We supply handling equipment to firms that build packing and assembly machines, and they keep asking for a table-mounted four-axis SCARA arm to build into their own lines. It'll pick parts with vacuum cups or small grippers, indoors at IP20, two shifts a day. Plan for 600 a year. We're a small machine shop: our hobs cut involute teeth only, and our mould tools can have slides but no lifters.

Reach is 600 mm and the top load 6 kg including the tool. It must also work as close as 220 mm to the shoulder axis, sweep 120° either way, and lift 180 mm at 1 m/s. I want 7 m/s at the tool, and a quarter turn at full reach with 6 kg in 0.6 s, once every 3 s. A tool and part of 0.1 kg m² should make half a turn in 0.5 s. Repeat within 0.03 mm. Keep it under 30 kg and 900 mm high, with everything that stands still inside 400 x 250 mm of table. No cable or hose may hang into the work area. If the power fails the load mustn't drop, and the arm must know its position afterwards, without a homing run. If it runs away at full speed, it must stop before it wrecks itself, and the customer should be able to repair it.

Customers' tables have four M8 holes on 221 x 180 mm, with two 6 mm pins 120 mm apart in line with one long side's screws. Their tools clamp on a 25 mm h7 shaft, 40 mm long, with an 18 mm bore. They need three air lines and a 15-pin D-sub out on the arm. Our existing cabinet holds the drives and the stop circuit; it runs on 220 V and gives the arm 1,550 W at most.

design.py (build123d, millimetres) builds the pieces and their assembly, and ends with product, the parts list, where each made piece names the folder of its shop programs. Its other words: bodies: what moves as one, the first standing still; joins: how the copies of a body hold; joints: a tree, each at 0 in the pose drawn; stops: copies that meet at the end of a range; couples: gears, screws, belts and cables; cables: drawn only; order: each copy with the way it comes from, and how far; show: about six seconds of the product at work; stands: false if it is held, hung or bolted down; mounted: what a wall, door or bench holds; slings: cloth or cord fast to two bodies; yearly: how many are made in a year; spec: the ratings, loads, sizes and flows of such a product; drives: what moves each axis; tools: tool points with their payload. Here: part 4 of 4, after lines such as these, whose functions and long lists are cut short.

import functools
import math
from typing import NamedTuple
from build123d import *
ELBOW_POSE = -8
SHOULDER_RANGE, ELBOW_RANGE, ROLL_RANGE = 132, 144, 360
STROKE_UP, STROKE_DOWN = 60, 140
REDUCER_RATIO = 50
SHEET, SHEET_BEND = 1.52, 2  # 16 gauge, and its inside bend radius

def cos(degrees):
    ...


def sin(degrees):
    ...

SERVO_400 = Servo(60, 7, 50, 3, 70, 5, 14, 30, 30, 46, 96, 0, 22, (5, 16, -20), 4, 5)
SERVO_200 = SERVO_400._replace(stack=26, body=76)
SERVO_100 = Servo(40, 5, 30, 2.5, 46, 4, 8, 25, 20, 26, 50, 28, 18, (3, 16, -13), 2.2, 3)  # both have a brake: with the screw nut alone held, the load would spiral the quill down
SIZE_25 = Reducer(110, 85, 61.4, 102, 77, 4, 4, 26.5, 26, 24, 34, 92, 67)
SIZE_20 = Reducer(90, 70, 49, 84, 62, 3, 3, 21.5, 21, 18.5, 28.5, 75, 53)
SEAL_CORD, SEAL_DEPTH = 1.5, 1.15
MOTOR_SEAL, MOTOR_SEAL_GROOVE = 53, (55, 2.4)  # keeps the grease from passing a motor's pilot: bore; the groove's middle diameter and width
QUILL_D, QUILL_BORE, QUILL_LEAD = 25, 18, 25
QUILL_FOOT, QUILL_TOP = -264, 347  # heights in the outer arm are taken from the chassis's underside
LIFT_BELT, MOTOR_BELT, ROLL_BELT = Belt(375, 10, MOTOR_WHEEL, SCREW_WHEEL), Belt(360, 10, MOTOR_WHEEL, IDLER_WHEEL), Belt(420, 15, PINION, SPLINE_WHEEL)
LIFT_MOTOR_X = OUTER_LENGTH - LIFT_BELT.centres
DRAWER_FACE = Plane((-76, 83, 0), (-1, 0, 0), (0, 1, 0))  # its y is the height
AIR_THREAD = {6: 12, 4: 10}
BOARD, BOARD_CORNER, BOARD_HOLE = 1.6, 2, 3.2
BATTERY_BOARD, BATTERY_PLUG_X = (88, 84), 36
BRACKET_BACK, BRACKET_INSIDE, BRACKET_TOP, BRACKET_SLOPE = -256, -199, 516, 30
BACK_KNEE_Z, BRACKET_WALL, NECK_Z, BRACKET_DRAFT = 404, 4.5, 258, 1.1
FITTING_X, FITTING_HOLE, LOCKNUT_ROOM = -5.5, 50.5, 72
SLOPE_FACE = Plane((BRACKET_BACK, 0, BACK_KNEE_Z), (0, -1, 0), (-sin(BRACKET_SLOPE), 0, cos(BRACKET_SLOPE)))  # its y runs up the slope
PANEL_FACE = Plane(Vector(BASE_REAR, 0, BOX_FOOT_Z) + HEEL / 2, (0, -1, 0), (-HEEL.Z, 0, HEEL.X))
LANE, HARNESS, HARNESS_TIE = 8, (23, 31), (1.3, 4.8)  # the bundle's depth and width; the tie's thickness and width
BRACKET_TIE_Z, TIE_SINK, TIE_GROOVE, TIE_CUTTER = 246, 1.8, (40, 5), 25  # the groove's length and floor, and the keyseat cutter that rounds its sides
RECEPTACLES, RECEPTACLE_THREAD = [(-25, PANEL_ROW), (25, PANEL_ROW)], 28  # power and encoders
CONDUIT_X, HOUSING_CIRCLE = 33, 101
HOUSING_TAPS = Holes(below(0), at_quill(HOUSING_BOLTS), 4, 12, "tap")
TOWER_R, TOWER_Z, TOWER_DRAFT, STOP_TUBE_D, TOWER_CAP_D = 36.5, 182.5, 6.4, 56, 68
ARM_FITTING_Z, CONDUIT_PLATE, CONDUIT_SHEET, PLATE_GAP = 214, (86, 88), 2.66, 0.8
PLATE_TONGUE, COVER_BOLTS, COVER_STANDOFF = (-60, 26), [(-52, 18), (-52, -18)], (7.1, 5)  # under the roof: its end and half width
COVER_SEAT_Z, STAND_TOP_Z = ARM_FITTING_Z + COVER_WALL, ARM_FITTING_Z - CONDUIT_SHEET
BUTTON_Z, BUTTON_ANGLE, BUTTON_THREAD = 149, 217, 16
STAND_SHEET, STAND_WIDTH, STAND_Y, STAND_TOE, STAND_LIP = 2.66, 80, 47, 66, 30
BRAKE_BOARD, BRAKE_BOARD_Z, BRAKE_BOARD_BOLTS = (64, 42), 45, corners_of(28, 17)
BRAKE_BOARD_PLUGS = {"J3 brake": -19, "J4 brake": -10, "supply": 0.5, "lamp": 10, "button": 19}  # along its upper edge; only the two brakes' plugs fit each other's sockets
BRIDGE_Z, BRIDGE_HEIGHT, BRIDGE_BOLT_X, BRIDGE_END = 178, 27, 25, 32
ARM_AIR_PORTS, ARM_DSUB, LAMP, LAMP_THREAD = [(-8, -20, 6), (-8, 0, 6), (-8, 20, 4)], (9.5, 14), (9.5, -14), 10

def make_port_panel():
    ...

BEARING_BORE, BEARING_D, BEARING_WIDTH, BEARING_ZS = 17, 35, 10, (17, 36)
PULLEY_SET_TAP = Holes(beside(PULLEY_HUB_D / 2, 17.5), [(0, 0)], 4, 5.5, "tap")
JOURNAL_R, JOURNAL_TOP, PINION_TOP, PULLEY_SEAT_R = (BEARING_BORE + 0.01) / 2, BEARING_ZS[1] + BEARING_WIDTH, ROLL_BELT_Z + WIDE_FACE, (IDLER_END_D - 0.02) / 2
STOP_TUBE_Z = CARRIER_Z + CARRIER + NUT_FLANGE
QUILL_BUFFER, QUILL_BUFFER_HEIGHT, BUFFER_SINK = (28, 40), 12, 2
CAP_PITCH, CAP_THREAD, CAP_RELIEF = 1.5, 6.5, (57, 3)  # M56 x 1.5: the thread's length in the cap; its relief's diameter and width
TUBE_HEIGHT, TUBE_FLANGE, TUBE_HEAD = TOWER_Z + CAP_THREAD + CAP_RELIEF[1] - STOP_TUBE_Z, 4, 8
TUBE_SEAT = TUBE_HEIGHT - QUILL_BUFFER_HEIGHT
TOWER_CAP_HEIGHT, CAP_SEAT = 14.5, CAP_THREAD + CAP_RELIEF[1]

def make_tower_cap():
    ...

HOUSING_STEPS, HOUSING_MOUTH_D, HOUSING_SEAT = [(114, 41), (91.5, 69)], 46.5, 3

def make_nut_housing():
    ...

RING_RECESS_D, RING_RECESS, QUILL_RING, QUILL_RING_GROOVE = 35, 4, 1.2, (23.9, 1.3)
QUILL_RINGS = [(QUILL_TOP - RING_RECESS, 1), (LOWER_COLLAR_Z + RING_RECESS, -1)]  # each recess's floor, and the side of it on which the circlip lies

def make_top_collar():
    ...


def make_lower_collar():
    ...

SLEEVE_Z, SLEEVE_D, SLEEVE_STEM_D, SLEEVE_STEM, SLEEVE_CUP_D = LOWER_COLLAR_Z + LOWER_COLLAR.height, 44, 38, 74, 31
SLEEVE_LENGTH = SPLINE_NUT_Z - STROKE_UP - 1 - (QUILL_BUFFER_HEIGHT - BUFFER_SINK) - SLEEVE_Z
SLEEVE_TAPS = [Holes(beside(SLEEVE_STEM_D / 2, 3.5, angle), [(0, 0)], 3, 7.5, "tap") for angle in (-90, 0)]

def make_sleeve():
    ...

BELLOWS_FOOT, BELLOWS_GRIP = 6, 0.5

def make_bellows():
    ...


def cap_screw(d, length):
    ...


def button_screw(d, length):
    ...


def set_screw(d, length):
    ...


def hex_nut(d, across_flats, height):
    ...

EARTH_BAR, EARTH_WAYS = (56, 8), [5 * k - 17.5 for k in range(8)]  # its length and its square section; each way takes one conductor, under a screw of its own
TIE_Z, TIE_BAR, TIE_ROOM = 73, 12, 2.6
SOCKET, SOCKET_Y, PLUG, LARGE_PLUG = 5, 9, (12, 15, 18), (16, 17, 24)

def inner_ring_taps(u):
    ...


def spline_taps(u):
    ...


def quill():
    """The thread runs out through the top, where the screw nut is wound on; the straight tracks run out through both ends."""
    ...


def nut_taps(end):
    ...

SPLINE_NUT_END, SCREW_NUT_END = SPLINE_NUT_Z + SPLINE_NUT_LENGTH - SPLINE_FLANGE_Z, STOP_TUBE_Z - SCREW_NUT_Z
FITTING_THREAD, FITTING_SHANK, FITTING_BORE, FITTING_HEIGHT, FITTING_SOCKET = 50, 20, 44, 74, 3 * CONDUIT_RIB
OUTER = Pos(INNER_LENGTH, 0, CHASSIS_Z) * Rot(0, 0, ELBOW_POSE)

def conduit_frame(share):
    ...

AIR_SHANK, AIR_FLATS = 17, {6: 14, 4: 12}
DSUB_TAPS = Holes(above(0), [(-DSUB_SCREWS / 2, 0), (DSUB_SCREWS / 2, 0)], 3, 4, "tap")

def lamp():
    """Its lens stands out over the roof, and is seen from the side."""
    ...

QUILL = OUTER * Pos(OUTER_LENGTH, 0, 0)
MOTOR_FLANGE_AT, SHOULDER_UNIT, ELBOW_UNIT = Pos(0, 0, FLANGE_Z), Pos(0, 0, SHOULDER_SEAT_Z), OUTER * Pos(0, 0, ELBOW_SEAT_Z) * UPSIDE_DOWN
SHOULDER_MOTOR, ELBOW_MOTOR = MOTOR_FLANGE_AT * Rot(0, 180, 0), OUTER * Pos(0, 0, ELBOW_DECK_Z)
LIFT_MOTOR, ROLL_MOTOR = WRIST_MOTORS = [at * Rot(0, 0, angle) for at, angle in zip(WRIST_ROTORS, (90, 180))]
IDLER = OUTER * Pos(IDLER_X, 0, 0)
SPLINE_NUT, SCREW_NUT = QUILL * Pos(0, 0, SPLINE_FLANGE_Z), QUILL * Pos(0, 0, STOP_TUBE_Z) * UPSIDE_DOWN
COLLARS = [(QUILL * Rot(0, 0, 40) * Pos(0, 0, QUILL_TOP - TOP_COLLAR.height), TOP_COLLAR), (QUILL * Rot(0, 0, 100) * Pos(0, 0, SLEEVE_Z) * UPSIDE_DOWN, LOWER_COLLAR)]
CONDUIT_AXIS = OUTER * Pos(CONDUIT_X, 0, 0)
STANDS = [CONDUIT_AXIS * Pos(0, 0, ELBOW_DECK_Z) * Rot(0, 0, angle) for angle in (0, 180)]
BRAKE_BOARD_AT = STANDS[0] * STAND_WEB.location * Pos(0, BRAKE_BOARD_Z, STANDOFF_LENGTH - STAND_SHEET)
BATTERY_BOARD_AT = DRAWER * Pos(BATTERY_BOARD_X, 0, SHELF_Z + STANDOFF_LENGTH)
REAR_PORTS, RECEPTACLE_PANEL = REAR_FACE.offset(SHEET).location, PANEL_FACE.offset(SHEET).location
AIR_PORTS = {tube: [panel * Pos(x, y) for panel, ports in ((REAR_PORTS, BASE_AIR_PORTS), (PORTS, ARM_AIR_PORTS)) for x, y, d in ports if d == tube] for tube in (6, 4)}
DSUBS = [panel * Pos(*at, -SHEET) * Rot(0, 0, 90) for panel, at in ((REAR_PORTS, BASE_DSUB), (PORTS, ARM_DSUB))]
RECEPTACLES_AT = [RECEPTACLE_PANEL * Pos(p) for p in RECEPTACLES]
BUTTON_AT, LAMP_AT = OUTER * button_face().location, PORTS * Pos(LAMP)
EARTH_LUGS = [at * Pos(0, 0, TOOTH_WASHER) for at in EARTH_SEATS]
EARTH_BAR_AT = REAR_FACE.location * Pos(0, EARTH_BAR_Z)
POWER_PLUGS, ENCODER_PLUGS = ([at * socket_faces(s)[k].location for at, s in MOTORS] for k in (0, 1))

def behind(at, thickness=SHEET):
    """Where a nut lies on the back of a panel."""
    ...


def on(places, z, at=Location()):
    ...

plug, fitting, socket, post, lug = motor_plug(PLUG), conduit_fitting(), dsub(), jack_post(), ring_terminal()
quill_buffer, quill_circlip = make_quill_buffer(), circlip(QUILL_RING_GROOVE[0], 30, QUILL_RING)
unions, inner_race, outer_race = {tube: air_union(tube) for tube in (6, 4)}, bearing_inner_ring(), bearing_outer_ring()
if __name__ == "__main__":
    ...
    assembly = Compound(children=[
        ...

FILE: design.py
        *[at * button_screw(4, 6) for at in on(COVER_BOLTS, COVER_SEAT_Z + 1, CONDUIT_AXIS)],  # Cover screw
        CONDUIT_AXIS * make_port_panel(),  # Port panel-1
        *[at * unions[6] for at in AIR_PORTS[6]],  # Air union 6
        *[behind(at) * hex_nut(AIR_THREAD[6], AIR_FLATS[6], 3) for at in AIR_PORTS[6]],  # Air union nut 6
        *[at * unions[4] for at in AIR_PORTS[4]],  # Air union 4
        *[behind(at) * hex_nut(AIR_THREAD[4], AIR_FLATS[4], 3) for at in AIR_PORTS[4]],  # Air union nut 4
        *[at * socket for at in DSUBS],  # User socket
        *[at * seat * post for at in DSUBS for seat in DSUB_TAPS.seats(SHEET)],  # Jack post
        LAMP_AT * lamp(),  # Lamp-1
        behind(LAMP_AT) * hex_nut(LAMP_THREAD, 13, 3),  # Lamp nut-1
        QUILL * Pos(0, 0, TOWER_Z) * make_tower_cap(),  # Tower cap-1
        QUILL * Pos(0, 0, STOP_TUBE_Z + TUBE_SEAT) * quill_buffer,  # Quill buffer-1
        QUILL * make_nut_housing(),  # Nut housing-1
        *[OUTER * at * cap_screw(4, 12) for at in HOUSING_TAPS.seats(HOUSING_SEAT)],  # Nut housing screw

        QUILL * quill(),  # Quill-1
        COLLARS[0][0] * make_top_collar(),  # Top collar-1
        *[QUILL * Pos(0, 0, min(z, z + side * QUILL_RING)) * quill_circlip for z, side in QUILL_RINGS],  # Quill circlip
        COLLARS[1][0] * make_lower_collar(),  # Lower collar-1
        *[at * c.holes[0].seats()[0] * cap_screw(4, 12) for at, c in COLLARS],  # Collar screw
        QUILL * Pos(0, 0, SLEEVE_Z) * make_sleeve(),  # Sleeve-1
        QUILL * Pos(0, 0, SLEEVE_Z + SLEEVE_LENGTH - BUFFER_SINK) * quill_buffer,  # Sleeve buffer-1
        *[QUILL * Pos(0, 0, SLEEVE_Z) * taps.seats(QUILL_D / 2 + 6 - SLEEVE_STEM_D / 2)[0] * set_screw(3, 6) for taps in SLEEVE_TAPS],  # Sleeve set screw, thread lock
        QUILL * Pos(0, 0, SLEEVE_Z + BELLOWS_FOOT) * make_bellows(),  # Bellows-1
    ])


# ================================================================ the product
def made(name, material, finish, **more):
    return {name: {"folder": name.lower().replace(" ", "_"), "material": material, "finish": finish, **more}}


def bought(what, *names, **more):
    return {name: {"bought": what, **more} for name in names}


def unit(what, material, finish, parts):
    """The parts of one bought unit, each with its grams and any further words."""
    return {name: {"bought": what, "material": material, "finish": finish, "grams": grams, **(more[0] if more else {})} for name, (grams, *more) in parts.items()}


def shaft_of(servo):
    return {"finish": "steel", "threads": servo.end_tap.threads()}


def thread(male, d, pitch, z0, z1):
    return [{"male": male, "d": d, "pitch": pitch, "from": [0, 0, z0], "to": [0, 0, z1]}]


def panel_pair(what, name, nut, material, finish, grams, d, pitch, shank, nut_height):
    """A panel part and its nut."""
    return {**bought(what, *name, material=material, finish=finish, grams=grams, threads=thread(True, d, pitch, 0, -shank)),
            **bought(f"panel nut M{d} x {pitch}", nut, material=material, finish=finish, threads=thread(False, d, pitch, 0, nut_height))}


def copies(name, last, first=1):
    return [f"{name}-{k}" for k in range(first, last + 1)]


def one(*names):
    return [f"{name}-1" for name in names]


CAST, BAR, STEEL_SHEET = "aluminium A356", "aluminium 6061-T6", "steel DC01"
GREY, WHITE, WHITE_PLASTIC, BLACK_PLASTIC = "#98a3b0 paint", "#f2f2f5 paint", "#f4f4f7 plastic", "#26272b plastic"
SERVO_NAME = "AC servo motor {} W {} N m, 3000 rpm rated and 6500 at most, 200 V, with keyed and tapped shaft, {}23-bit absolute encoder"

PIECES = {
    **made("Base", CAST, GREY), **made("Bottom plate", "aluminium 5052-H32", "aluminium"), **made("Base cover", STEEL_SHEET, GREY), **made("Battery board", "FR4", "green plastic"),
    **made("Stop block", "steel C45", "blackened steel"), **made("Stop buffer", "rubber NBR", "#7b8891 rubber"),
    **made("Bracket", CAST, GREY), **made("Bracket lid", "aluminium 5052-H32", GREY), **made("Connector panel", STEEL_SHEET, "black paint"), **made("Top plate", BAR, GREY),
    **made("Motor flange", BAR, GREY), **made("Shoulder ring", BAR, GREY), **made("Shoulder adapter", "steel C45", "blackened steel"), **made("Shoulder hub", BAR, GREY),
    **made("Inner arm", "aluminium 6063-T6", GREY), **made("Stop peg", "steel C45", GREY), **made("Arm end cap", "ABS", WHITE_PLASTIC), **made("Joint cap", "ABS", WHITE_PLASTIC), **made("Elbow hub", BAR, "aluminium"),
    **made("Chassis", CAST, WHITE), **made("Cover", "ABS V0", WHITE_PLASTIC), **made("Conduit stand", STEEL_SHEET, "zinc steel"), **made("Tie bridge", STEEL_SHEET, "zinc steel"), **made("Conduit plate", STEEL_SHEET, WHITE), **made("Port panel", STEEL_SHEET, WHITE),
    **made("Brake board", "FR4", "green plastic"), **made("Screw nut carrier", BAR, "aluminium"), **made("Motor plate", "mild steel S235", "zinc steel"), **made("Idler housing", BAR, "aluminium"),
    **made("Idler shaft", "steel C45", "blackened steel"), **made("Idler pulley", BAR, "aluminium"), **made("Spline nut pulley", BAR, "aluminium"), **made("Screw nut pulley", BAR, "aluminium"),
    **made("Stop tube", BAR, "aluminium", threads=thread(True, STOP_TUBE_D, CAP_PITCH, TUBE_HEIGHT, TUBE_HEIGHT - CAP_SEAT - 1)),
    **made("Tower cap", "acetal (POM)", WHITE_PLASTIC, threads=thread(False, STOP_TUBE_D, CAP_PITCH, 0, CAP_THREAD)),
    **made("Quill buffer", "rubber NBR", "light grey rubber"), **made("Nut housing", "ABS", BLACK_PLASTIC), **made("Top collar", "steel C45", "chrome"), **made("Lower collar", "steel C45", "chrome"),
    **made("Sleeve", BAR, "chrome"), **made("Bellows", "rubber NBR", "black rubber"), **made("Sleeve buffer", "rubber NBR", "light grey rubber", folder="quill_buffer"), **made("Battery drawer", STEEL_SHEET, GREY),
    **made("Elbow adapter", "steel C45", "blackened steel"), **made("Elbow stop", "structural steel S355", WHITE), **made("Elbow buffer", "rubber NBR", "#9a9a9e rubber"),

    **unit(SERVO_NAME.format(400, 1.27, "shaft seal and "), "steel", "black paint", {"J1 stator": (870,), "J1 rotor": (330, shaft_of(SERVO_400)), "J1 encoder": (60,)}),
    **unit(SERVO_NAME.format(200, 0.64, "shaft seal and "), "steel", "black paint", {"J2 stator": (560,), "J2 rotor": (230, shaft_of(SERVO_200)), "J2 encoder": (60,)}),
    **unit(SERVO_NAME.format(100, 0.32, "24 V holding brake 0.32 N m and "), "steel", "black paint", {"Wrist stator": (290,), "Wrist rotor": (100, shaft_of(SERVO_100)), "Wrist brake": (190,), "Wrist encoder": (30,)}),
    **unit("strain wave reducer SHG size 25, ratio 50, with crossed roller bearing", "steel", "steel", {
        "J1 wave generator": (150,), "J1 flexspline": (130,), "J1 circular spline": (135, {"threads": spline_taps(SIZE_25).threads()}), "J1 bearing outer ring": (560,), "J1 bearing inner ring": (335, {"threads": inner_ring_taps(SIZE_25).threads()})}),
    **unit("strain wave reducer SHG size 20, ratio 50, with crossed roller bearing", "steel", "steel", {
        "J2 wave generator": (95,), "J2 flexspline": (75,), "J2 circular spline": (90, {"threads": spline_taps(SIZE_20).threads()}), "J2 bearing outer ring": (330,), "J2 bearing inner ring": (220, {"threads": inner_ring_taps(SIZE_20).threads()})}),
    **unit("ball screw spline 25 x 25, lead 25, hollow, with compact rotary nuts (ring 56, flange 72) on angular contact bearings", "steel", "steel", {
        "Quill": (1060, {"finish": "chrome"}), "Spline nut": (330, {"threads": nut_taps(SPLINE_NUT_END).threads()}), "Spline nut bearing ring": (200,),
        "Screw nut": (300, {"threads": nut_taps(SCREW_NUT_END).threads()}), "Screw nut bearing ring": (205,)}),
    **{name: {"bought": f"toothed belt {b.driver.tooth.name}, {b.driver.tooth.pitch} mm pitch, {b.length} x {b.width}", "material": "rubber", "finish": "black rubber", "grams": round(b.length * b.width * b.driver.tooth.pitch / 1400)}
       for name, b in (("J3 belt", LIFT_BELT), ("J4 motor belt", MOTOR_BELT), ("J4 nut belt", ROLL_BELT))},
    **bought("timing pulley S3M, 30 teeth, for a 10 mm belt, with flanges, hub and keyed bore 8 H7", "Motor pulley", material="aluminium", finish="aluminium", grams=30, threads=PULLEY_SET_TAP.threads()),
    **bought("timing pulley S5M, 18 teeth, for a 15 mm belt, with flanges and keyed bore 10 H7", "Idler pinion", material="aluminium", finish="aluminium", grams=35),
    **bought("BEARING 6003", "Idler bearing inner ring", "Idler bearing outer ring"),
    **bought("circlip DIN 472 35 x 1.5", "Idler circlip", material="spring steel", finish="blackened steel", grams=4, flexible=True),
    **bought("circlip DIN 471 25 x 1.2", "Quill circlip", material="spring steel", finish="blackened steel", grams=2, flexible=True),
    **bought("wave washer for a 35 mm bearing, 0.4 thick, 3.5 high when free, 100 N at 2", "Idler wave washer", material="spring steel", finish="blackened steel", grams=1, flexible=True),
    **bought("wide washer 3.2 x 12 x 1", "Pulley washer", material="steel", finish="zinc steel", grams=1),
    **bought("edge trim for 1.5 mm sheet, 40 long", "Edge trim", material="rubber", finish="black rubber", grams=1),
    **bought("edge trim for 2.5 to 3 mm sheet, 40 long", "Window trim", material="rubber", finish="black rubber", grams=1),
    **bought("large washer ISO 7093 M4", "Idler washer", "Cover washer", material="steel", finish="zinc steel", grams=1),
    **bought("parallel key DIN 6885 A 5 x 5 x 16", "Motor key", material="steel", finish="steel", grams=3),
    **bought("parallel key DIN 6885 A 3 x 3 x 12", "Idler key", material="steel", finish="steel"),
    **bought("parallel key DIN 6885 A 3 x 3 x 16", "Pulley key", material="steel", finish="steel"),
    **{name: {"bought": f"ORING {bore}x{SEAL_CORD}", "material": "rubber NBR"} for name, bore in
       (("J1 flange O-ring", SIZE_25.outer_seal), ("J1 hub O-ring", SIZE_25.inner_seal), ("J2 flange O-ring", SIZE_20.outer_seal), ("J2 hub O-ring", SIZE_20.inner_seal), ("Motor O-ring", MOTOR_SEAL))},

    **bought("corrugated conduit hose, polyamide, 52 bore", "Conduit", material="PA6", finish=BLACK_PLASTIC, flexible=True),
    **panel_pair("swivel conduit fitting M50 x 1.5, polyamide", ["Conduit fitting"], "Conduit locknut", "PA6", BLACK_PLASTIC, 110, FITTING_THREAD, 1.5, FITTING_SHANK, 6),
    **panel_pair("circular receptacle, keying A, 18 poles, 250 V 10 A", ["Power receptacle"], "Receptacle nut", "zinc", "nickel", 45, RECEPTACLE_THREAD, 1, 18, 4),
    **panel_pair("circular receptacle, keying B, 18 poles, shielded", ["Encoder receptacle"], "Receptacle nut", "zinc", "nickel", 45, RECEPTACLE_THREAD, 1, 18, 4),
    **panel_pair("push-in bulkhead union for 6 mm air tube", ["Air union 6"], "Air union nut 6", "brass", "nickel", 12, AIR_THREAD[6], 1, AIR_SHANK, 3),
    **panel_pair("push-in bulkhead union for 4 mm air tube", ["Air union 4"], "Air union nut 4", "brass", "nickel", 8, AIR_THREAD[4], 1, AIR_SHANK, 3),
    **panel_pair("push button 16 mm, 24 V 1 A, normally open", ["Brake release button"], "Button nut", "PA6", WHITE_PLASTIC, 8, BUTTON_THREAD, 1, 16, 3),
    **panel_pair("LED indicator lamp 10 mm, amber under a tall frosted lens, 20 mA", ["Lamp"], "Lamp nut", "PA6", "#dedad4 plastic", 4, LAMP_THREAD, 1, 14, 3),
    **bought("D-sub socket DA-15 with threaded flange", "User socket", material="steel", finish="nickel", grams=10, threads=DSUB_TAPS.threads()),
    **bought("D-sub jack post M3", "Jack post", material="brass", finish="nickel", grams=1, threads=thread(True, 3, 0.5, 0, -5)),
    **bought("keyed angled servo power plug, 4 poles, 250 V 15 A", "J1 motor plug", material="PA6", finish=BLACK_PLASTIC, grams=12),
    **bought("keyed angled servo power plug, 6 poles, 250 V 6 A", "Motor plug", material="PA6", finish=BLACK_PLASTIC, grams=6),
    **bought("keyed angled encoder plug, 7 poles", "Encoder plug", material="PA6", finish=BLACK_PLASTIC, grams=6),
    **bought("cable tie 2.5 x 100", "Cable tie", material="PA6", finish=BLACK_PLASTIC, flexible=True),
    **bought("cable tie 4.8 x 200", "Bracket harness tie", "Arm harness tie", material="PA6", finish=BLACK_PLASTIC, flexible=True),
    **bought("toothed lock washer DIN 6797 A 4.3", "Earth washer", "Earth bar washer", material="spring steel", finish="zinc steel"),
    **bought("ring terminal M4, 1.5 mm2", "Earth terminal", material="copper", finish="tin", grams=1),
    **bought("earth bar, tinned brass 8 x 8 x 56, 8 screw terminals for 0.5 to 2.5 mm2", "Earth bar", material="brass", finish="tin", grams=26),

    **bought("ISO4762 M3x6", "Battery board screw", "Brake board screw", "Pulley end screw, thread lock"), **bought("ISO4762 M3x10", "Hub screw, thread lock"),
    **bought("ISO4762 M3x12", "Wave generator screw, thread lock"), **bought("ISO4762 M3x25", "J2 arm screw, thread lock"), **bought("ISO4762 M3x30", "J2 reducer screw, thread lock"),
    **bought("ISO4762 M4x8", "Base cover screw", "Lid screw", "Earth screw"),
    **bought("ISO4762 M4x10", "Wrist motor screw", "Stand screw, thread lock", "Conduit plate screw, thread lock", "Bridge screw, thread lock"),
    **bought("ISO4762 M4x12", "End cap screw", "Spline pulley screw, thread lock", "Screw pulley screw, thread lock", "Motor plate screw", "Nut housing screw", "Collar screw"),
    **bought("ISO4762 M4x16", "Spline nut screw", "Earth bar screw"), **bought("ISO4762 M4x20", "Top plate screw", "Stop tube screw"), **bought("ISO4762 M4x35", "J1 reducer screw, thread lock", "J1 arm screw, thread lock"),
    **bought("ISO4762 M5x12", "Adapter screw, thread lock"), **bought("ISO4762 M5x16", "J1 motor screw", "J2 motor screw", "Idler housing screw"), **bought("ISO4762 M5x25", "Carrier screw"),
    **bought("ISO4762 M6x20", "Bracket screw"), **bought("ISO4762 M6x25", "Shoulder ring screw"), **bought("ISO4762 M10x50", "Stop block screw"), **bought("ISO10642 M5x12", "Elbow stop screw, thread lock"),
    **bought("ISO7380 M4x6", "Cover screw"), **bought("ISO7380 M4x8", "Bottom plate screw", "Connector panel screw", "Drawer screw"), **bought("ISO7380 M4x10", "Idler screw, thread lock"),
    **bought("ISO4026 M3x6", "Sleeve set screw, thread lock"), **bought("ISO4026 M4x5", "Pulley set screw, thread lock"),
    **bought("ISO2338 5x10", "Column dowel", "Hub dowel"), **bought("ISO2338 5x16", "Bracket dowel", "Carrier dowel"),
    **bought("ISO7089 M4", "Motor plate washer"), **bought("ISO7089 M5", "Idler housing washer"), **bought("ISO4032 M4", "Earth nut"), **bought("STUD M4x12", "Earth stud"),
    **bought("STANDOFF M3x6", "Battery standoff", "Brake board standoff"), **bought("STANDOFF M4x5", "Cover standoff"), **bought("CLINCH M4", "Stand nut", "Bridge nut"),
}

WRIST_ROTOR = ("Wrist rotor", "Motor pulley", "Pulley key", "Pulley set screw, thread lock", "Pulley washer", "Pulley end screw, thread lock")
BODIES = {
    "base": one("Base"),
    "J1 rotor": one("J1 rotor", "Motor key", "Shoulder adapter", "Adapter screw, thread lock", "J1 wave generator") + copies("Wave generator screw, thread lock", 4),
    "inner arm": one("Inner arm", "Shoulder hub", "J1 bearing inner ring", "J1 circular spline", "J1 hub O-ring", "Stop peg", "Elbow hub", "J2 circular spline", "J2 bearing inner ring", "J2 hub O-ring")
    + copies("J1 arm screw, thread lock", 16) + copies("J2 arm screw, thread lock", 16) + copies("Arm end cap", 2) + copies("End cap screw", 8) + copies("Joint cap", 2)
    + copies("Hub screw, thread lock", 4) + copies("Hub dowel", 2),
    "J2 rotor": one("J2 rotor", "Elbow adapter", "J2 wave generator") + ["Motor key-2", "Adapter screw, thread lock-2"] + copies("Wave generator screw, thread lock", 8, 5),
    "outer arm": one("Chassis", "J2 bearing outer ring", "J2 flexspline", "J2 flange O-ring", "J2 stator", "J2 encoder", "Earth screw", "Spline nut bearing ring", "Idler housing", "Idler wave washer",
                     "Tie bridge", "Arm harness tie", "J3 belt", "J4 motor belt", "J4 nut belt", "Screw nut carrier", "Screw nut bearing ring", "Stop tube", "Brake board", "Cover",
                     "Brake release button", "Button nut", "Cable tie", "Window trim", "Conduit plate", "Port panel", "Lamp", "Lamp nut", "Tower cap", "Quill buffer", "Nut housing")
    + ["Motor O-ring-2", "Earth washer-2", "Earth terminal-2", "Conduit fitting-2", "Conduit locknut-2", "Air union 4-2", "Air union nut 4-2", "User socket-2"]
    + [c for group in (("J2 reducer screw, thread lock", 12), ("J2 motor screw", 4), ("Spline nut screw", 6), ("Idler housing screw", 2), ("Idler bearing outer ring", 2), ("Motor plate", 2), ("Motor plate washer", 8), ("Motor plate screw", 8),
                       ("Wrist motor screw", 4), ("Carrier dowel", 2), ("Carrier screw", 4), ("Stop tube screw", 6), ("Conduit stand", 2), ("Stand screw, thread lock", 4), ("Stand nut", 4), ("Brake board standoff", 4),
                       ("Brake board screw", 4), ("Motor plug", 3), ("Encoder plug", 4, 2), ("Idler circlip", 2), ("Conduit plate screw, thread lock", 4), ("Edge trim", 2), ("Air union 6", 4, 3), ("Air union nut 6", 4, 3),
                       ("Jack post", 4, 3), ("Nut housing screw", 3), ("Wrist stator", 2), ("Wrist brake", 2), ("Wrist encoder", 2), ("Idler housing washer", 2),
                       ("Bridge nut", 4), ("Bridge screw, thread lock", 4), ("Cover standoff", 2), ("Cover washer", 2), ("Cover screw", 2), ("Elbow stop", 2), ("Elbow stop screw, thread lock", 8), ("Elbow buffer", 2)) for c in copies(*group)],
    "J3 rotor": one(*WRIST_ROTOR),
    "screw nut": one("Screw nut", "Screw nut pulley") + copies("Screw pulley screw, thread lock", 4),
    "J4 rotor": [f"{name}-2" for name in WRIST_ROTOR],
    "idler": one("Idler shaft", "Idler pulley", "Idler pinion") + [c for name in ("Idler key", "Idler washer", "Idler screw, thread lock", "Idler bearing inner ring") for c in copies(name, 2)],
    "spline nut": one("Spline nut", "Spline nut pulley") + copies("Spline pulley screw, thread lock", 4),
    "quill": one("Quill", "Top collar", "Lower collar", "Sleeve", "Sleeve buffer", "Bellows") + copies("Quill circlip", 2) + copies("Collar screw", 2) + copies("Sleeve set screw, thread lock", 2),
}

JOINS = [
    *([c, "Battery drawer-1", "press"] for c in copies("Battery standoff", 4)), ["Earth stud-1", "Base cover-1", "press"], ["Earth stud-2", "Connector panel-1", "press"],
    *([f"Stop buffer-{k}", f"Stop block-{k}", "glue"] for k in (1, 2)), *([f"Elbow buffer-{k}", f"Elbow stop-{k}", "glue"] for k in (1, 2)), ["Stop peg-1", "Inner arm-1", "press"],
    *([c, "Base-1", "press"] for c in copies("Bracket dowel", 2) + one("Column dowel")), *([c, "Chassis-1", "press"] for c in copies("Carrier dowel", 2)),
    ["Hub dowel-1", "Shoulder hub-1", "press"], ["Hub dowel-2", "Elbow hub-1", "press"],
    ["Motor key-1", "J1 rotor-1", "press"], ["Motor key-2", "J2 rotor-1", "press"], *([c, "Idler shaft-1", "press"] for c in copies("Idler key", 2)), *([f"Pulley key-{k}", f"Wrist rotor-{k}", "press"] for k in (1, 2)),
    *([c, "Inner arm-1", "snap"] for c in copies("Joint cap", 2)),
    ["Idler bearing inner ring-1", "Idler pulley-1", "press"], ["Idler bearing inner ring-2", "Idler shaft-1", "press"],
    *([c, "Idler housing-1", "snap"] for c in copies("Idler circlip", 2)), *([c, "Quill-1", "snap"] for c in copies("Quill circlip", 2)),
    *([f"Stand nut-{k + 1}", f"Conduit stand-{k // 2 + 1}", "press"] for k in range(4)), *([c, "Conduit stand-1", "press"] for c in copies("Brake board standoff", 4)),
    *([c, "Tie bridge-1", "press"] for c in copies("Bridge nut", 4)), *([c, "Conduit plate-1", "press"] for c in copies("Cover standoff", 2)),
    *([c, "Tie bridge-1", "clamp"] for c in copies("Edge trim", 2)), ["Window trim-1", "Conduit stand-1", "clamp"],
    *([plug, stator, "press"] for plugs in (one("J1 motor plug") + copies("Motor plug", 3), copies("Encoder plug", 4)) for plug, stator in zip(plugs, one("J1 stator", "J2 stator") + copies("Wrist stator", 2))),
    ["Quill buffer-1", "Stop tube-1", "glue"], ["Sleeve buffer-1", "Sleeve-1", "glue"], ["Bellows-1", "Sleeve-1", "press"],
    ["Top collar-1", "Quill-1", "clamp"], ["Lower collar-1", "Quill-1", "clamp"],
    *(["Conduit-1", c, "snap"] for c in copies("Conduit fitting", 2)),
    ["Cable tie-1", "Conduit stand-2", "tie"], ["Bracket harness tie-1", "Bracket-1", "tie"], ["Arm harness tie-1", "Tie bridge-1", "tie"],
]

UP, DOWN = (0, 0, 1), (0, 0, -1)


def hinge(name, carrier, body, at, reach=None, pose=0):
    return {"name": name, "type": "hinge", "on": carrier, "moves": body, "at": at.position, "axis": UP, **({"range": [-reach - pose, reach - pose]} if reach else {})}


JOINTS = [
    hinge("shoulder", "base", "inner arm", SHOULDER_UNIT * Pos(0, 0, 15), SHOULDER_RANGE),
    hinge("elbow", "inner arm", "outer arm", ELBOW_UNIT * Pos(0, 0, 12), ELBOW_RANGE, ELBOW_POSE),
    hinge("roll", "outer arm", "spline nut", SPLINE_NUT * Pos(0, 0, 10), ROLL_RANGE),
    {"name": "lift", "type": "slide", "on": "spline nut", "moves": "quill", "at": (SPLINE_NUT * Pos(0, 0, 25)).position, "axis": UP, "range": [-STROKE_DOWN, STROKE_UP]},
    hinge("J1 motor", "base", "J1 rotor", SHOULDER_MOTOR), hinge("J2 motor", "outer arm", "J2 rotor", ELBOW_MOTOR),
    hinge("screw nut", "outer arm", "screw nut", SCREW_NUT * Pos(0, 0, 10)), hinge("J3 motor", "outer arm", "J3 rotor", LIFT_MOTOR),
    hinge("idler", "outer arm", "idler", IDLER * Pos(0, 0, (BEARING_ZS[0] + JOURNAL_TOP) / 2)), hinge("J4 motor", "outer arm", "J4 rotor", ROLL_MOTOR),
]

# With the flexspline held and the circular spline as output, a reducer of ratio 50 gives 51 : 1
COUPLES = [
    {"follows": "J1 motor", "drive": "shoulder", "ratio": REDUCER_RATIO + 1, "between": one("J1 wave generator", "J1 circular spline"), "unit": True},
    {"follows": "J2 motor", "drive": "elbow", "ratio": -REDUCER_RATIO - 1, "between": one("J2 wave generator", "J2 circular spline"), "unit": True},
    {"follows": "screw nut", "drive": "lift", "ratio": -360 / QUILL_LEAD, "between": one("Screw nut", "Quill"), "unit": True},
    {"follows": "J3 motor", "drive": "screw nut", "between": ["Motor pulley-1", "Screw nut pulley-1"], "belt": "J3 belt-1"},
    {"follows": "idler", "drive": "roll", "between": ["Idler pinion-1", "Spline nut pulley-1"], "belt": "J4 nut belt-1"},
    {"follows": "J4 motor", "drive": "idler", "between": ["Motor pulley-2", "Idler pulley-1"], "belt": "J4 motor belt-1"},
]

DRIVES = [
    {"joint": "shoulder", "by": one("J1 stator", "J1 rotor"), "rated": 50, "peak": 127, "speed": 420, "brake": False},
    {"joint": "elbow", "by": one("J2 stator", "J2 rotor"), "rated": 25, "peak": 73, "speed": 720, "brake": False},
    {"joint": "lift", "by": ["Wrist stator-1", "Wrist rotor-1"], "rated": 125, "peak": 375, "speed": 1100, "brake": True, "with": "roll"},
    {"joint": "roll", "by": ["Wrist stator-2", "Wrist rotor-2"], "rated": 3.3, "peak": 10, "speed": 2000, "brake": True},
]


# ---------------------------------------------------------------- order of assembly
def way(at, direction=UP):
    """A direction in a placed frame, in the product's frame."""
    return (at * Pos(direction)).position - at.position


def put(names, side=UP, travel=40):
    return {"put": [names] if isinstance(names, str) else names, "from": side, "travel": travel}


def first(*names):
    return {"put": list(names)}


def group(name, *steps):
    return {"group": name, "steps": list(steps)}


def tied(tie):
    return {"put": [tie], "in_place": "tied"}


def hooked(belt, b, side):
    """An endless belt comes over its small pulley's flange at its wide end, and is drawn forward into the teeth."""
    return {"put": [belt], "path": [way(OUTER, (-b.centres, 0, 0)), Vector(side) * 30]}


BACK, FRONT = (-1, 0, 0), (1, 0, 0)
AHEAD, ASTERN, LEFT, RIGHT = (way(OUTER, side) for side in (FRONT, BACK, (0, 1, 0), (0, -1, 0)))


def generator(k, adapter, side):
    return group(f"generator {k}", first(f"{adapter}-1"), put(f"J{k} wave generator-1", side), put(copies("Wave generator screw, thread lock", 4 * k, 4 * k - 3), side, 20))


def output_steps(k, hub, side):
    """The generator goes in at the flexspline's open, toothed end; the hub then closes the reducer."""
    return [put(f"@generator {k}", side, 60), put(f"Adapter screw, thread lock-{k}", side), put(f"J{k} hub O-ring-1", side, 10), put(f"@{hub}", side, 15), put(copies("Hub screw, thread lock", 2 * k, 2 * k - 1), side, 25)]


def reducer(k):
    return one(f"J{k} flexspline", f"J{k} bearing outer ring", f"J{k} bearing inner ring", f"J{k} circular spline")


def wrist_motor(k, belt, b):
    return group(f"J{k + 2} motor", first(f"Motor plate-{k}"), put([f"Wrist {part}-{k}" for part in ("stator", "rotor", "brake", "encoder")]), put(copies("Wrist motor screw", 2 * k, 2 * k - 1), UP, 110),
                 put(f"Pulley key-{k}", AHEAD, 5), put(f"Motor pulley-{k}", DOWN, 30), put(f"Pulley washer-{k}", DOWN, 10), put(f"Pulley end screw, thread lock-{k}", DOWN, 15), put(f"Pulley set screw, thread lock-{k}", AHEAD, 15),
                 hooked(belt, b, DOWN))


def plate_screws(k):
    return [put(copies("Motor plate washer", 4 * k, 4 * k - 3), UP, 20), put(copies("Motor plate screw", 4 * k, 4 * k - 3), UP, 20)]


def earth_steps(stud, seat, out):
    inward = -Vector(out)
    return [put(f"Earth stud-{stud}", out, 15), put(f"Earth washer-{seat}", inward, 15), put(f"Earth terminal-{seat}", inward, 15), put(f"Earth nut-{stud}", inward, 15)]


def port_steps(k, out):
    unions, inward = [*copies("Air union 6", 2 * k, 2 * k - 1), f"Air union 4-{k}"], -Vector(out)
    return [put(unions, out, 25), put([*copies("Air union nut 6", 2 * k, 2 * k - 1), f"Air union nut 4-{k}"], inward, 25), put(f"User socket-{k}", inward, 20), put(copies("Jack post", 2 * k, 2 * k - 1), out, 10)]


ORDER = [
    group("J1 motor", first(*one("J1 stator", "J1 rotor", "J1 encoder")), put("Motor key-1", BACK, 10)),
    generator(1, "Shoulder adapter", UP), group("shoulder hub", first("Shoulder hub-1"), put("Hub dowel-1", UP, 10)),
    group("J1 drive", first("Motor flange-1"), put("Motor O-ring-1", DOWN, 10), put("@J1 motor", DOWN), put(copies("J1 motor screw", 4), DOWN, 130),
          put("J1 flange O-ring-1"), put(reducer(1)), put(copies("J1 reducer screw, thread lock", 12)), put(one("J1 motor plug", "Encoder plug"), BACK, 10)),
    first("Base-1"), put("Column dowel-1", UP, 15), put("@J1 drive", UP, 140), put("Shoulder ring-1"), put(copies("Shoulder ring screw", 6)), *output_steps(1, "shoulder hub", UP),
    put(copies("Stop block", 2)), put(copies("Stop block screw", 2), UP, 70), put(copies("Stop buffer", 2), UP, 50),
    group("inner arm", first("Inner arm-1"), put("Stop peg-1", DOWN, 65), put("Arm end cap-1", BACK, 10), put(copies("End cap screw", 4), BACK, 30),
          put("Arm end cap-2", FRONT, 10), put(copies("End cap screw", 8, 5), FRONT, 30)),
    put("@inner arm"), put(copies("J1 arm screw, thread lock", 16), UP, 100), put("Joint cap-1", UP, 15),

    group("J2 motor", first(*one("J2 stator", "J2 rotor", "J2 encoder")), put("Motor key-2", AHEAD, 10)),
    generator(2, "Elbow adapter", DOWN), group("elbow hub", first("Elbow hub-1"), put("Hub dowel-2", DOWN, 10)),
    group("idler shaft", first("Idler shaft-1"), put(["Idler bearing outer ring-2", "Idler bearing inner ring-2"], DOWN, 35), put(copies("Idler key", 2), AHEAD, 5),
          put("Idler pinion-1", UP, 25), put("Idler washer-2", UP, 15), put("Idler screw, thread lock-2", UP, 20)),
    group("idler pulley", first("Idler pulley-1"), put(one("Idler bearing outer ring", "Idler bearing inner ring"), UP, 20)),
    group("idler", first("Idler housing-1"), put("Idler circlip-1", DOWN, 20), put("Idler circlip-2", UP, 20), put("@idler shaft"), put("Idler wave washer-1", DOWN, 20), put("@idler pulley", DOWN, 25),
          put("Idler washer-1", DOWN, 15), put("Idler screw, thread lock-1", DOWN, 20), hooked("J4 nut belt-1", ROLL_BELT, UP)),
    wrist_motor(1, "J3 belt-1", LIFT_BELT), wrist_motor(2, "J4 motor belt-1", MOTOR_BELT),
    # Each belt hangs on its small pulley when the large one, which has no flanges, slides into it; it is tensioned in the slots afterwards
    group("carrier", first("Screw nut carrier-1"), put("@J3 motor", ASTERN, 170), *plate_screws(1)),
    # The screw nut stays on the quill as it is delivered: its pulley and the carrier go on over the tool end. The spline nut, whose balls are caged, takes the quill from above
    group("quill", first(*one("Quill", "Screw nut", "Screw nut bearing ring")), put("Screw nut pulley-1", DOWN, 360), put(copies("Screw pulley screw, thread lock", 4), DOWN, 25),
          put("@carrier", DOWN, 380), put("Stop tube-1", UP, 250), put(copies("Stop tube screw", 6), UP, 90), put("Quill buffer-1", UP, 170),
          put("Top collar-1", UP, 20), put("Quill circlip-1", UP, 10), put("Collar screw-1", way(COLLARS[0][0], (0, -1, 0)))),
    group("left stand", first("Conduit stand-1"), put(copies("Stand nut", 2), DOWN, 5), put(copies("Brake board standoff", 4), RIGHT, 10), put("Window trim-1", UP, 8)),
    group("right stand", first("Conduit stand-2"), put(copies("Stand nut", 4, 3), DOWN, 5)),
    group("port panel", first("Port panel-1"), *port_steps(2, UP), put("Lamp-1", UP, 20), put("Lamp nut-1", DOWN, 20)),
    group("stands", first("Tie bridge-1"), put(copies("Bridge nut", 2), RIGHT, 5), put(copies("Bridge nut", 4, 3), LEFT, 5), put("Edge trim-1", UP, 10), put("Edge trim-2", DOWN, 10), put("@port panel", AHEAD, 30),
          put("@left stand", LEFT, 30), put("@right stand", RIGHT, 30), put(copies("Bridge screw, thread lock", 2), LEFT, 15), put(copies("Bridge screw, thread lock", 4, 3), RIGHT, 15)),
    group("outer arm", first("Chassis-1"), put(copies("Carrier dowel", 2), UP, 15), put(copies("Elbow stop", 2), DOWN, 15), put(copies("Elbow stop screw, thread lock", 8), DOWN, 45), put(copies("Elbow buffer", 2), DOWN, 35),
          put("Motor O-ring-2", UP, 20), put("@J2 motor", UP, 60), put(copies("J2 motor screw", 4), UP, 110),
          put("J2 flange O-ring-1", DOWN), put(reducer(2), DOWN), put(copies("J2 reducer screw, thread lock", 12), DOWN, 50), *output_steps(2, "elbow hub", DOWN),
          put(one("Spline nut", "Spline nut bearing ring"), DOWN, 70), put(copies("Spline nut screw", 6), DOWN, 25), put("Spline nut pulley-1"), put(copies("Spline pulley screw, thread lock", 4), UP, 20),
          put("@J4 motor", UP, 90), *plate_screws(2), put("@idler", UP, 130), put(copies("Idler housing washer", 2)), put(copies("Idler housing screw", 2)),
          put("@quill", UP, 380), put(copies("Carrier screw", 4)),
          put(["Motor plug-1", "Encoder plug-2"], AHEAD, 5), put(["Motor plug-2", "Encoder plug-3"], LEFT, 5), put(["Motor plug-3", "Encoder plug-4"], ASTERN, 5),
          put("Earth washer-2", UP, 20), put("Earth terminal-2", UP, 20), put("Earth screw-1", UP, 20), put("@stands", UP, 170), put(copies("Stand screw, thread lock", 4), UP, 20),
          tied("Cable tie-1"), put("Brake board-1", LEFT, 20), put(copies("Brake board screw", 4), LEFT, 20),
          put("Nut housing-1", DOWN, 270), put(copies("Nut housing screw", 3), DOWN, 60)),
    put("@outer arm"), put(copies("J2 arm screw, thread lock", 16), DOWN, 90), put("Joint cap-2", DOWN, 15),

    put("Earth bar-1", BACK, 15), put(copies("Earth bar washer", 2), BACK, 10), put(copies("Earth bar screw", 2), BACK, 25),
    put(copies("Bracket dowel", 2), BACK, 15), put("Bracket-1", BACK, 30), put(copies("Bracket screw", 3), BACK, 80),
    group("top plate", first("Top plate-1"), put("Conduit fitting-1"), put("Conduit locknut-1", DOWN, 15)),
    put("@top plate", UP, 15), put(copies("Top plate screw", 4), UP, 25),

    # The harness is plugged in and tied at its arm end first. Its tail is still loose, with crimped contacts and no housings: conduit plate, cover and hose are threaded over it in turn
    tied("Arm harness tie-1"),
    group("conduit plate", first("Conduit plate-1"), put(copies("Cover standoff", 2), DOWN, 10), put("Conduit fitting-2"), put("Conduit locknut-2", DOWN, 25)),
    put("@conduit plate"), put(copies("Conduit plate screw, thread lock", 4), UP, 15),
    group("cover", first("Cover-1"), put("Brake release button-1", way(BUTTON_AT), 20), put("Button nut-1", way(BUTTON_AT, DOWN), 20)),
    put("@cover", UP, 300), put(copies("Cover washer", 2), UP, 10), put(copies("Cover screw", 2), UP, 15), put("Tower cap-1", UP, 170), put("Conduit-1"),

    # The tail is then drawn down the open bracket and tied; its earth cores go to the bar, and its contacts and tubes into the receptacles and ports
    tied("Bracket harness tie-1"),
    group("connector panel", first("Connector panel-1"), *earth_steps(2, 3, PANEL_FACE.z_dir), put(one("Power receptacle", "Encoder receptacle"), PANEL_FACE.z_dir, 25), put(copies("Receptacle nut", 2), -PANEL_FACE.z_dir, 25)),
    put("@connector panel", PANEL_FACE.z_dir, 25), put(copies("Connector panel screw", 4), PANEL_FACE.z_dir, 15),
    group("base cover", first("Base cover-1"), *earth_steps(1, 1, BACK), *port_steps(1, BACK)),

    put("@base cover", BACK, 30), put(copies("Base cover screw", 4), BACK, 15),
    group("battery drawer", first("Battery drawer-1"), put(copies("Battery standoff", 4), DOWN, 10), put("Battery board-1", UP, 10), put(copies("Battery board screw", 4), UP, 10)),
    put("@battery drawer", DRAWER_FACE.z_dir, 130), put(copies("Drawer screw", 2), DRAWER_FACE.z_dir, 15), put("Bottom plate-1", DOWN, 10), put(copies("Bottom plate screw", 4), DOWN, 15),
    put("Bracket lid-1", (-1, 0, 0.5), 20), put(copies("Lid screw", 4), BACK, 15), put(copies("Lid screw", 6, 5), SLOPE_FACE.z_dir, 15),

    group("sleeve", first("Sleeve-1"), put("Bellows-1", DOWN, 80), put("Sleeve buffer-1", UP, 10)), put("@sleeve", DOWN, 210),
    *(put(f"Sleeve set screw, thread lock-{k + 1}", way(QUILL, taps.face.z_dir), 15) for k, taps in enumerate(SLEEVE_TAPS)),
    put("Lower collar-1", DOWN, 70), put("Quill circlip-2", DOWN, 50), put("Collar screw-2", way(COLLARS[1][0], (0, -1, 0))),
]


# ---------------------------------------------------------------- harness
def point(body, at, position, direction):
    return [body, (at * Pos(position)).position, way(at, direction).normalized()]


def in_base(position, direction):
    return point("base", Location(), position, direction)


def in_arm(position, direction):
    return point("outer arm", OUTER, position, direction)


NECK_WAY = [(-229, 195, 90), (BRACKET_BACK + BRACKET_WALL + HARNESS[0] / 2, BRACKET_TIE_Z, 90), (-230, 352, 90), (-207, 395, 30), (-120, 449, 30), (-42, 470, 0), (FITTING_X, 506, 90), (FITTING_X, 590, 90)]  # x, z and the slope of the harness's middle


def trunk(across, outward):
    """One lane up the bracket, over the conduit and down into the outer arm."""
    y, out = across * LANE, outward * LANE
    points = [in_base((x - out * sin(slope), y, z + out * cos(slope)), (cos(slope), 0, sin(slope))) for x, z, slope in NECK_WAY]
    points += [point("inner arm", conduit_frame(k / 8).location, (y, out, 0), UP) for k in range(1, 8)]
    return points + [in_arm((CONDUIT_X + out, y, z), DOWN) for z in (ARM_FITTING_Z + FITTING_HEIGHT - 10, BRIDGE_Z - 2)]


def from_receptacle(k, x, y):
    return point("base", RECEPTACLES_AT[k], (x, y, -18), DOWN)


def through_window(y, z):
    return [in_base((-176, y, z - 2), (-1, 0, 0.1)), in_base((-204, y, z + 4), (-1, 0, 0.5))]


def from_rear_port(at, depth, y, z):
    """With a loop that lets the base cover be drawn back and unplugged."""
    start = point("base", at, (0, 0, -depth), DOWN)
    across, height = start[1].Y - y, start[1].Z
    return [start, in_base((-134, y + 0.7 * across, height / 2 + 42), (60, -0.7 * across, 85 - height)), in_base((-102, y, 114), UP), *through_window(y, z)]


def into_plug(at, body="outer arm", size=PLUG):
    return point(body, at, (0, size[2] / 2 + 2, size[0] / 2), (0, -1, 0))


def to_port(at, depth):
    end = point("outer arm", at, (0, 0, -depth), UP)
    x, y, z = (OUTER.inverse() * Pos(end[1])).position
    return [in_arm(((x + CONDUIT_X) / 2, y / 2, 149), FRONT), end]


def to_shoulder(k, plug, size):
    y = way(RECEPTACLES_AT[k], (RECEPTACLES[k][0], 0, 0)).Y
    return [from_receptacle(k, 0, -6), in_base((-190, 0.85 * y, 146), FRONT), in_base((-125, 0.85 * y, 150), FRONT), in_base((-87, y / 2, 108), DOWN), in_base((-64, y / 3, 74), FRONT), into_plug(plug, "base", size)]


def from_board(plug, pin=0):
    return point("outer arm", BRAKE_BOARD_AT, (BRAKE_BOARD_PLUGS[plug] + pin, BRAKE_BOARD[1] / 2, BOARD + 3), (0, 1, 0))


def through_stand(plug, pin=0):
    """From the brake board inward, through the left stand's upper window."""
    return [from_board(plug, pin), in_arm((CONDUIT_X - BRAKE_BOARD_PLUGS[plug] - pin, STAND_Y, 146), (0, -1, 0.5))]


def from_earth_bar(way_number):
    """Down out of a terminal of its own."""
    return point("base", EARTH_BAR_AT, (EARTH_WAYS[way_number], -EARTH_BAR[1] / 2, EARTH_BAR[1] / 2), (0, -1, 0))


def up_from_earth_bar(way_number):
    return [from_earth_bar(way_number), point("base", EARTH_BAR_AT, (EARTH_WAYS[way_number], -16, 16), UP)]


def reverse(points):
    return [[body, position, -Vector(direction)] for body, position, direction in reversed(points)]


def cable(name, d, finish, *runs):
    return {"name": name, "d": d, "finish": finish, "through": [p for run in runs for p in run]}


def to_lift_motor(y, top):
    """Over the roll motor, and from above into a plug on the lift motor's left side."""
    return [in_arm((70, y, 146), (1, 0.3, 0)), in_arm((LIFT_MOTOR_X - 32, 31, top), FRONT)]


POWER_WAYS, ENCODER_WAYS = [[], to_lift_motor(14, 176), []], [[], to_lift_motor(-4, 172), []]
MOTOR_WAYS = [to_shoulder(0, POWER_PLUGS[0], LARGE_PLUG)[1:], *([*trunk(1.5 if k else 0.5, (-1, 1, 0)[k]), *POWER_WAYS[k], into_plug(POWER_PLUGS[k + 1])] for k in range(3))]
BUTTON_LOOP = [(-10, 63, 134, (-1, -0.1, -0.3)), (-38, 40, 92, (-0.3, -0.5, -1)), (-48, 14, 66, (0, -1, 0)), (-46, -8, 100, (0.1, -0.1, 1)), (-35, -19, 138, (0.1, -0.5, 1))]
LEADS = [("plus", 1, "red rubber"), ("return", -1, "black rubber")]

# Supply and signals. The drives with their overload protection, the 24 V supply and the two-channel stop circuit are in the controller's cabinet.
#   The stop button is of category 1: the drives brake at peak torque, then torque and the brake output are cut. If the mains fails, the drives short the windings while the brakes close, in 20 ms.
#   Motor rails, 200 V three-phase from drives 1 to 4: J1 2.8 A rated and 9 A peak, J2 1.5 and 5 A, J3 and J4 1.1 and 3.5 A; power receptacle (10 A), motor cables of 0.75 mm2, motor plugs (J1 15 A, the others 6 A).
#   24 V 1 A from the controller, in a cable of four cores to the brake board: plus, return, brake output and drive power on. The J3 and J4 brakes (0.3 A each) are fed by the brake output or the release button;
#   the lamp (10 mA) only by the last core, so it is lit while the drives are live. The power receptacle takes 12 phases, these 4 cores and the earth: 17 of its 18 poles.
#   5 V 0.1 A and serial data for each absolute encoder, from its drive: encoder receptacle, encoder cables, encoder plugs.
#   3.6 V, one lithium cell for each encoder's turn count: battery board, battery cable to the encoder receptacle's back, and on in the encoder cables. A capacitor keeps each count while its cell is changed.
#   Earth: from the power receptacle to the earth bar on the base, and from a terminal each to the four motors, the chassis's screw and the studs of the base cover and the connector panel.
#   User lines: 15 cores of 30 V 1 A between the two D-sub sockets; air at 6 bar in three tubes.
CABLES = [
    cable("J1 motor cable", 6.5, "orange rubber", to_shoulder(0, POWER_PLUGS[0], LARGE_PLUG)),
    cable("J1 encoder cable", 5, "green rubber", to_shoulder(1, ENCODER_PLUGS[0], PLUG)),
    *(cable(f"J{k + 2} motor cable", 6.5, "orange rubber", [from_receptacle(0, 7 * (k - 1), 4)], MOTOR_WAYS[k + 1]) for k in range(3)),
    # each motor cable's earth core leaves the sheath short of the receptacle
    cable("J1 motor earth core", 2, "yellow rubber", [from_earth_bar(0)], MOTOR_WAYS[0][1:]),
    *(cable(f"J{k + 1} motor earth core", 2, "yellow rubber", up_from_earth_bar(k + 1), MOTOR_WAYS[k]) for k in (1, 2, 3)),
    *(cable(f"J{k + 2} encoder cable", 5, "green rubber", [from_receptacle(1, 7 * (k - 1), 4)], trunk(-1.5 if k else -0.5, (-1, 1, 0)[k]), ENCODER_WAYS[k], [into_plug(ENCODER_PLUGS[k + 1])]) for k in range(3)),
    cable("24 V cable", 4.5, "grey rubber", [from_receptacle(0, 7, -4)], trunk(1.5, -1), reverse(through_stand("supply"))),
    cable("J3 brake lead", 3, "grey rubber", through_stand("J3 brake"), [in_arm((85, 37, 160), FRONT), in_arm((LIFT_MOTOR_X - 10, 36, 170), FRONT), into_plug(POWER_PLUGS[2])]),
    cable("J4 brake lead", 3, "grey rubber", through_stand("J4 brake"), [in_arm((62, 18, 130), (0.3, -0.5, -1)), into_plug(POWER_PLUGS[3])]),
    # the button's leads hang in a loop: the cover lifts 100 mm on them, which bares their plug on the brake board
    *(cable(f"button lead {pole}", 1.6, finish, [from_board("button", k), *(in_arm((x, y, z + k), heading) for x, y, z, heading in BUTTON_LOOP), point("outer arm", BUTTON_AT, (3 * k, 0, -16), UP)]) for pole, k, finish in LEADS),
    *(cable(f"lamp lead {pole}", 1.6, finish, through_stand("lamp", k), [in_arm((62, 30 + k, 142), (1, -0.6, -0.2)), in_arm((96, -4 + k, 143), (1, -0.8, 0.3)), point("outer arm", LAMP_AT, (0, 2 * k, -14), UP)]) for pole, k, finish in LEADS),
    cable("user cable", 7, "black rubber", from_rear_port(DSUBS[0], 12, -8, 146), trunk(0.5, 1), to_port(DSUBS[1], 12)),
    *(cable(f"air tube {k + 1}", d, "blue plastic", from_rear_port(AIR_PORTS[d][k % 2], AIR_SHANK - 5, y, z), trunk(*lane), to_port(AIR_PORTS[d][-1 - (k == 0)], AIR_SHANK - 5))
      for k, (d, y, z, lane) in enumerate(((6, 8, 154, (-0.5, 0)), (6, 8, 146, (-0.5, 1)), (4, 0, 150, (0.5, 0))))),
    cable("earth lead", 2.5, "yellow rubber", [from_receptacle(0, 0, -1)], reverse([from_earth_bar(1)])),
    cable("earth wire", 2.5, "yellow rubber", up_from_earth_bar(7), trunk(-1.5, -1),
          [in_arm((26, -22, 157), (0.6, -1, -0.6)), in_arm((54, -40, 134), DOWN), point("outer arm", STANDS[1], (0, STAND_Y - TIE_ROOM / 2, TIE_Z), FRONT), in_arm((-45, -42, 85), (-1, 0, -1)), point("outer arm", EARTH_LUGS[1], (16, 0, 2.5), BACK)]),
    cable("earth link", 2.5, "yellow rubber", [point("base", EARTH_LUGS[0], (16, 0, 2.5), FRONT), in_base((-172, 0, 80), FRONT), in_base((-128, 0, 104), UP), in_base((-182, -12, 157), BACK)], reverse([from_earth_bar(6)])),
    cable("panel earth lead", 2.5, "yellow rubber", [point("base", EARTH_LUGS[2], (16, 0, 2.5), FRONT), point("base", RECEPTACLE_PANEL, (0, 22, -14), DOWN)], reverse([from_earth_bar(5)])),
    # the battery cable's loop lets the drawer come right out, so the cells are changed with the encoders powered
    cable("battery cable", 4, "red rubber", [point("base", BATTERY_BOARD_AT, (BATTERY_PLUG_X, 0, BOARD + 7), UP), in_base((-84, -34, 66), (-0.3, -1, 0)), in_base((-92, -58, 100), UP), in_base((-122, -42, 134), (-1, 0.6, 0.3)),
                                             in_base((-188, -14, 146), BACK)], reverse([from_receptacle(1, 7, -4)])),
]

PICK, PLACE = {"shoulder": -55, "elbow": -60, "roll": -90}, {"shoulder": 40, "elbow": 85, "roll": 180}
SHOW = [({**PICK, "lift": 60}, 1.1), ({"lift": -60}, 0.5), ({"lift": 60}, 0.5), (PLACE, 1.6), ({"lift": -60}, 0.5), ({"lift": 60}, 0.5), ({"shoulder": 0, "elbow": 0, "roll": 0, "lift": 0}, 1.2)]

product = {
    "name": "Four-axis SCARA robot arm, 600 mm reach, 6 kg",
    "yearly": 600,
    "pieces": PIECES,
    "bodies": BODIES,
    "joins": JOINS,
    "joints": JOINTS,
    "stops": [{"joint": "lift", "at": STROKE_UP, "between": one("Sleeve buffer", "Spline nut")}, {"joint": "lift", "at": -STROKE_DOWN, "between": one("Top collar", "Quill buffer")}],
    "couples": COUPLES,
    "drives": DRIVES,
    "tools": [{"on": "Quill-1", "at": (QUILL * Pos(0, 0, QUILL_FOOT)).position, "payload_kg": 6}],
    "slings": [["Conduit-1", "base", "outer arm"]],
    "cables": CABLES,
    "order": ORDER,
    "show": [{"move": move, "seconds": seconds} for move, seconds in SHOW],
    "stands": False,
    "mounted": ["Base-1"],
    "spec": {"grams": 24000, "volts": 220, "watts": 1550, "ip": 20},
}
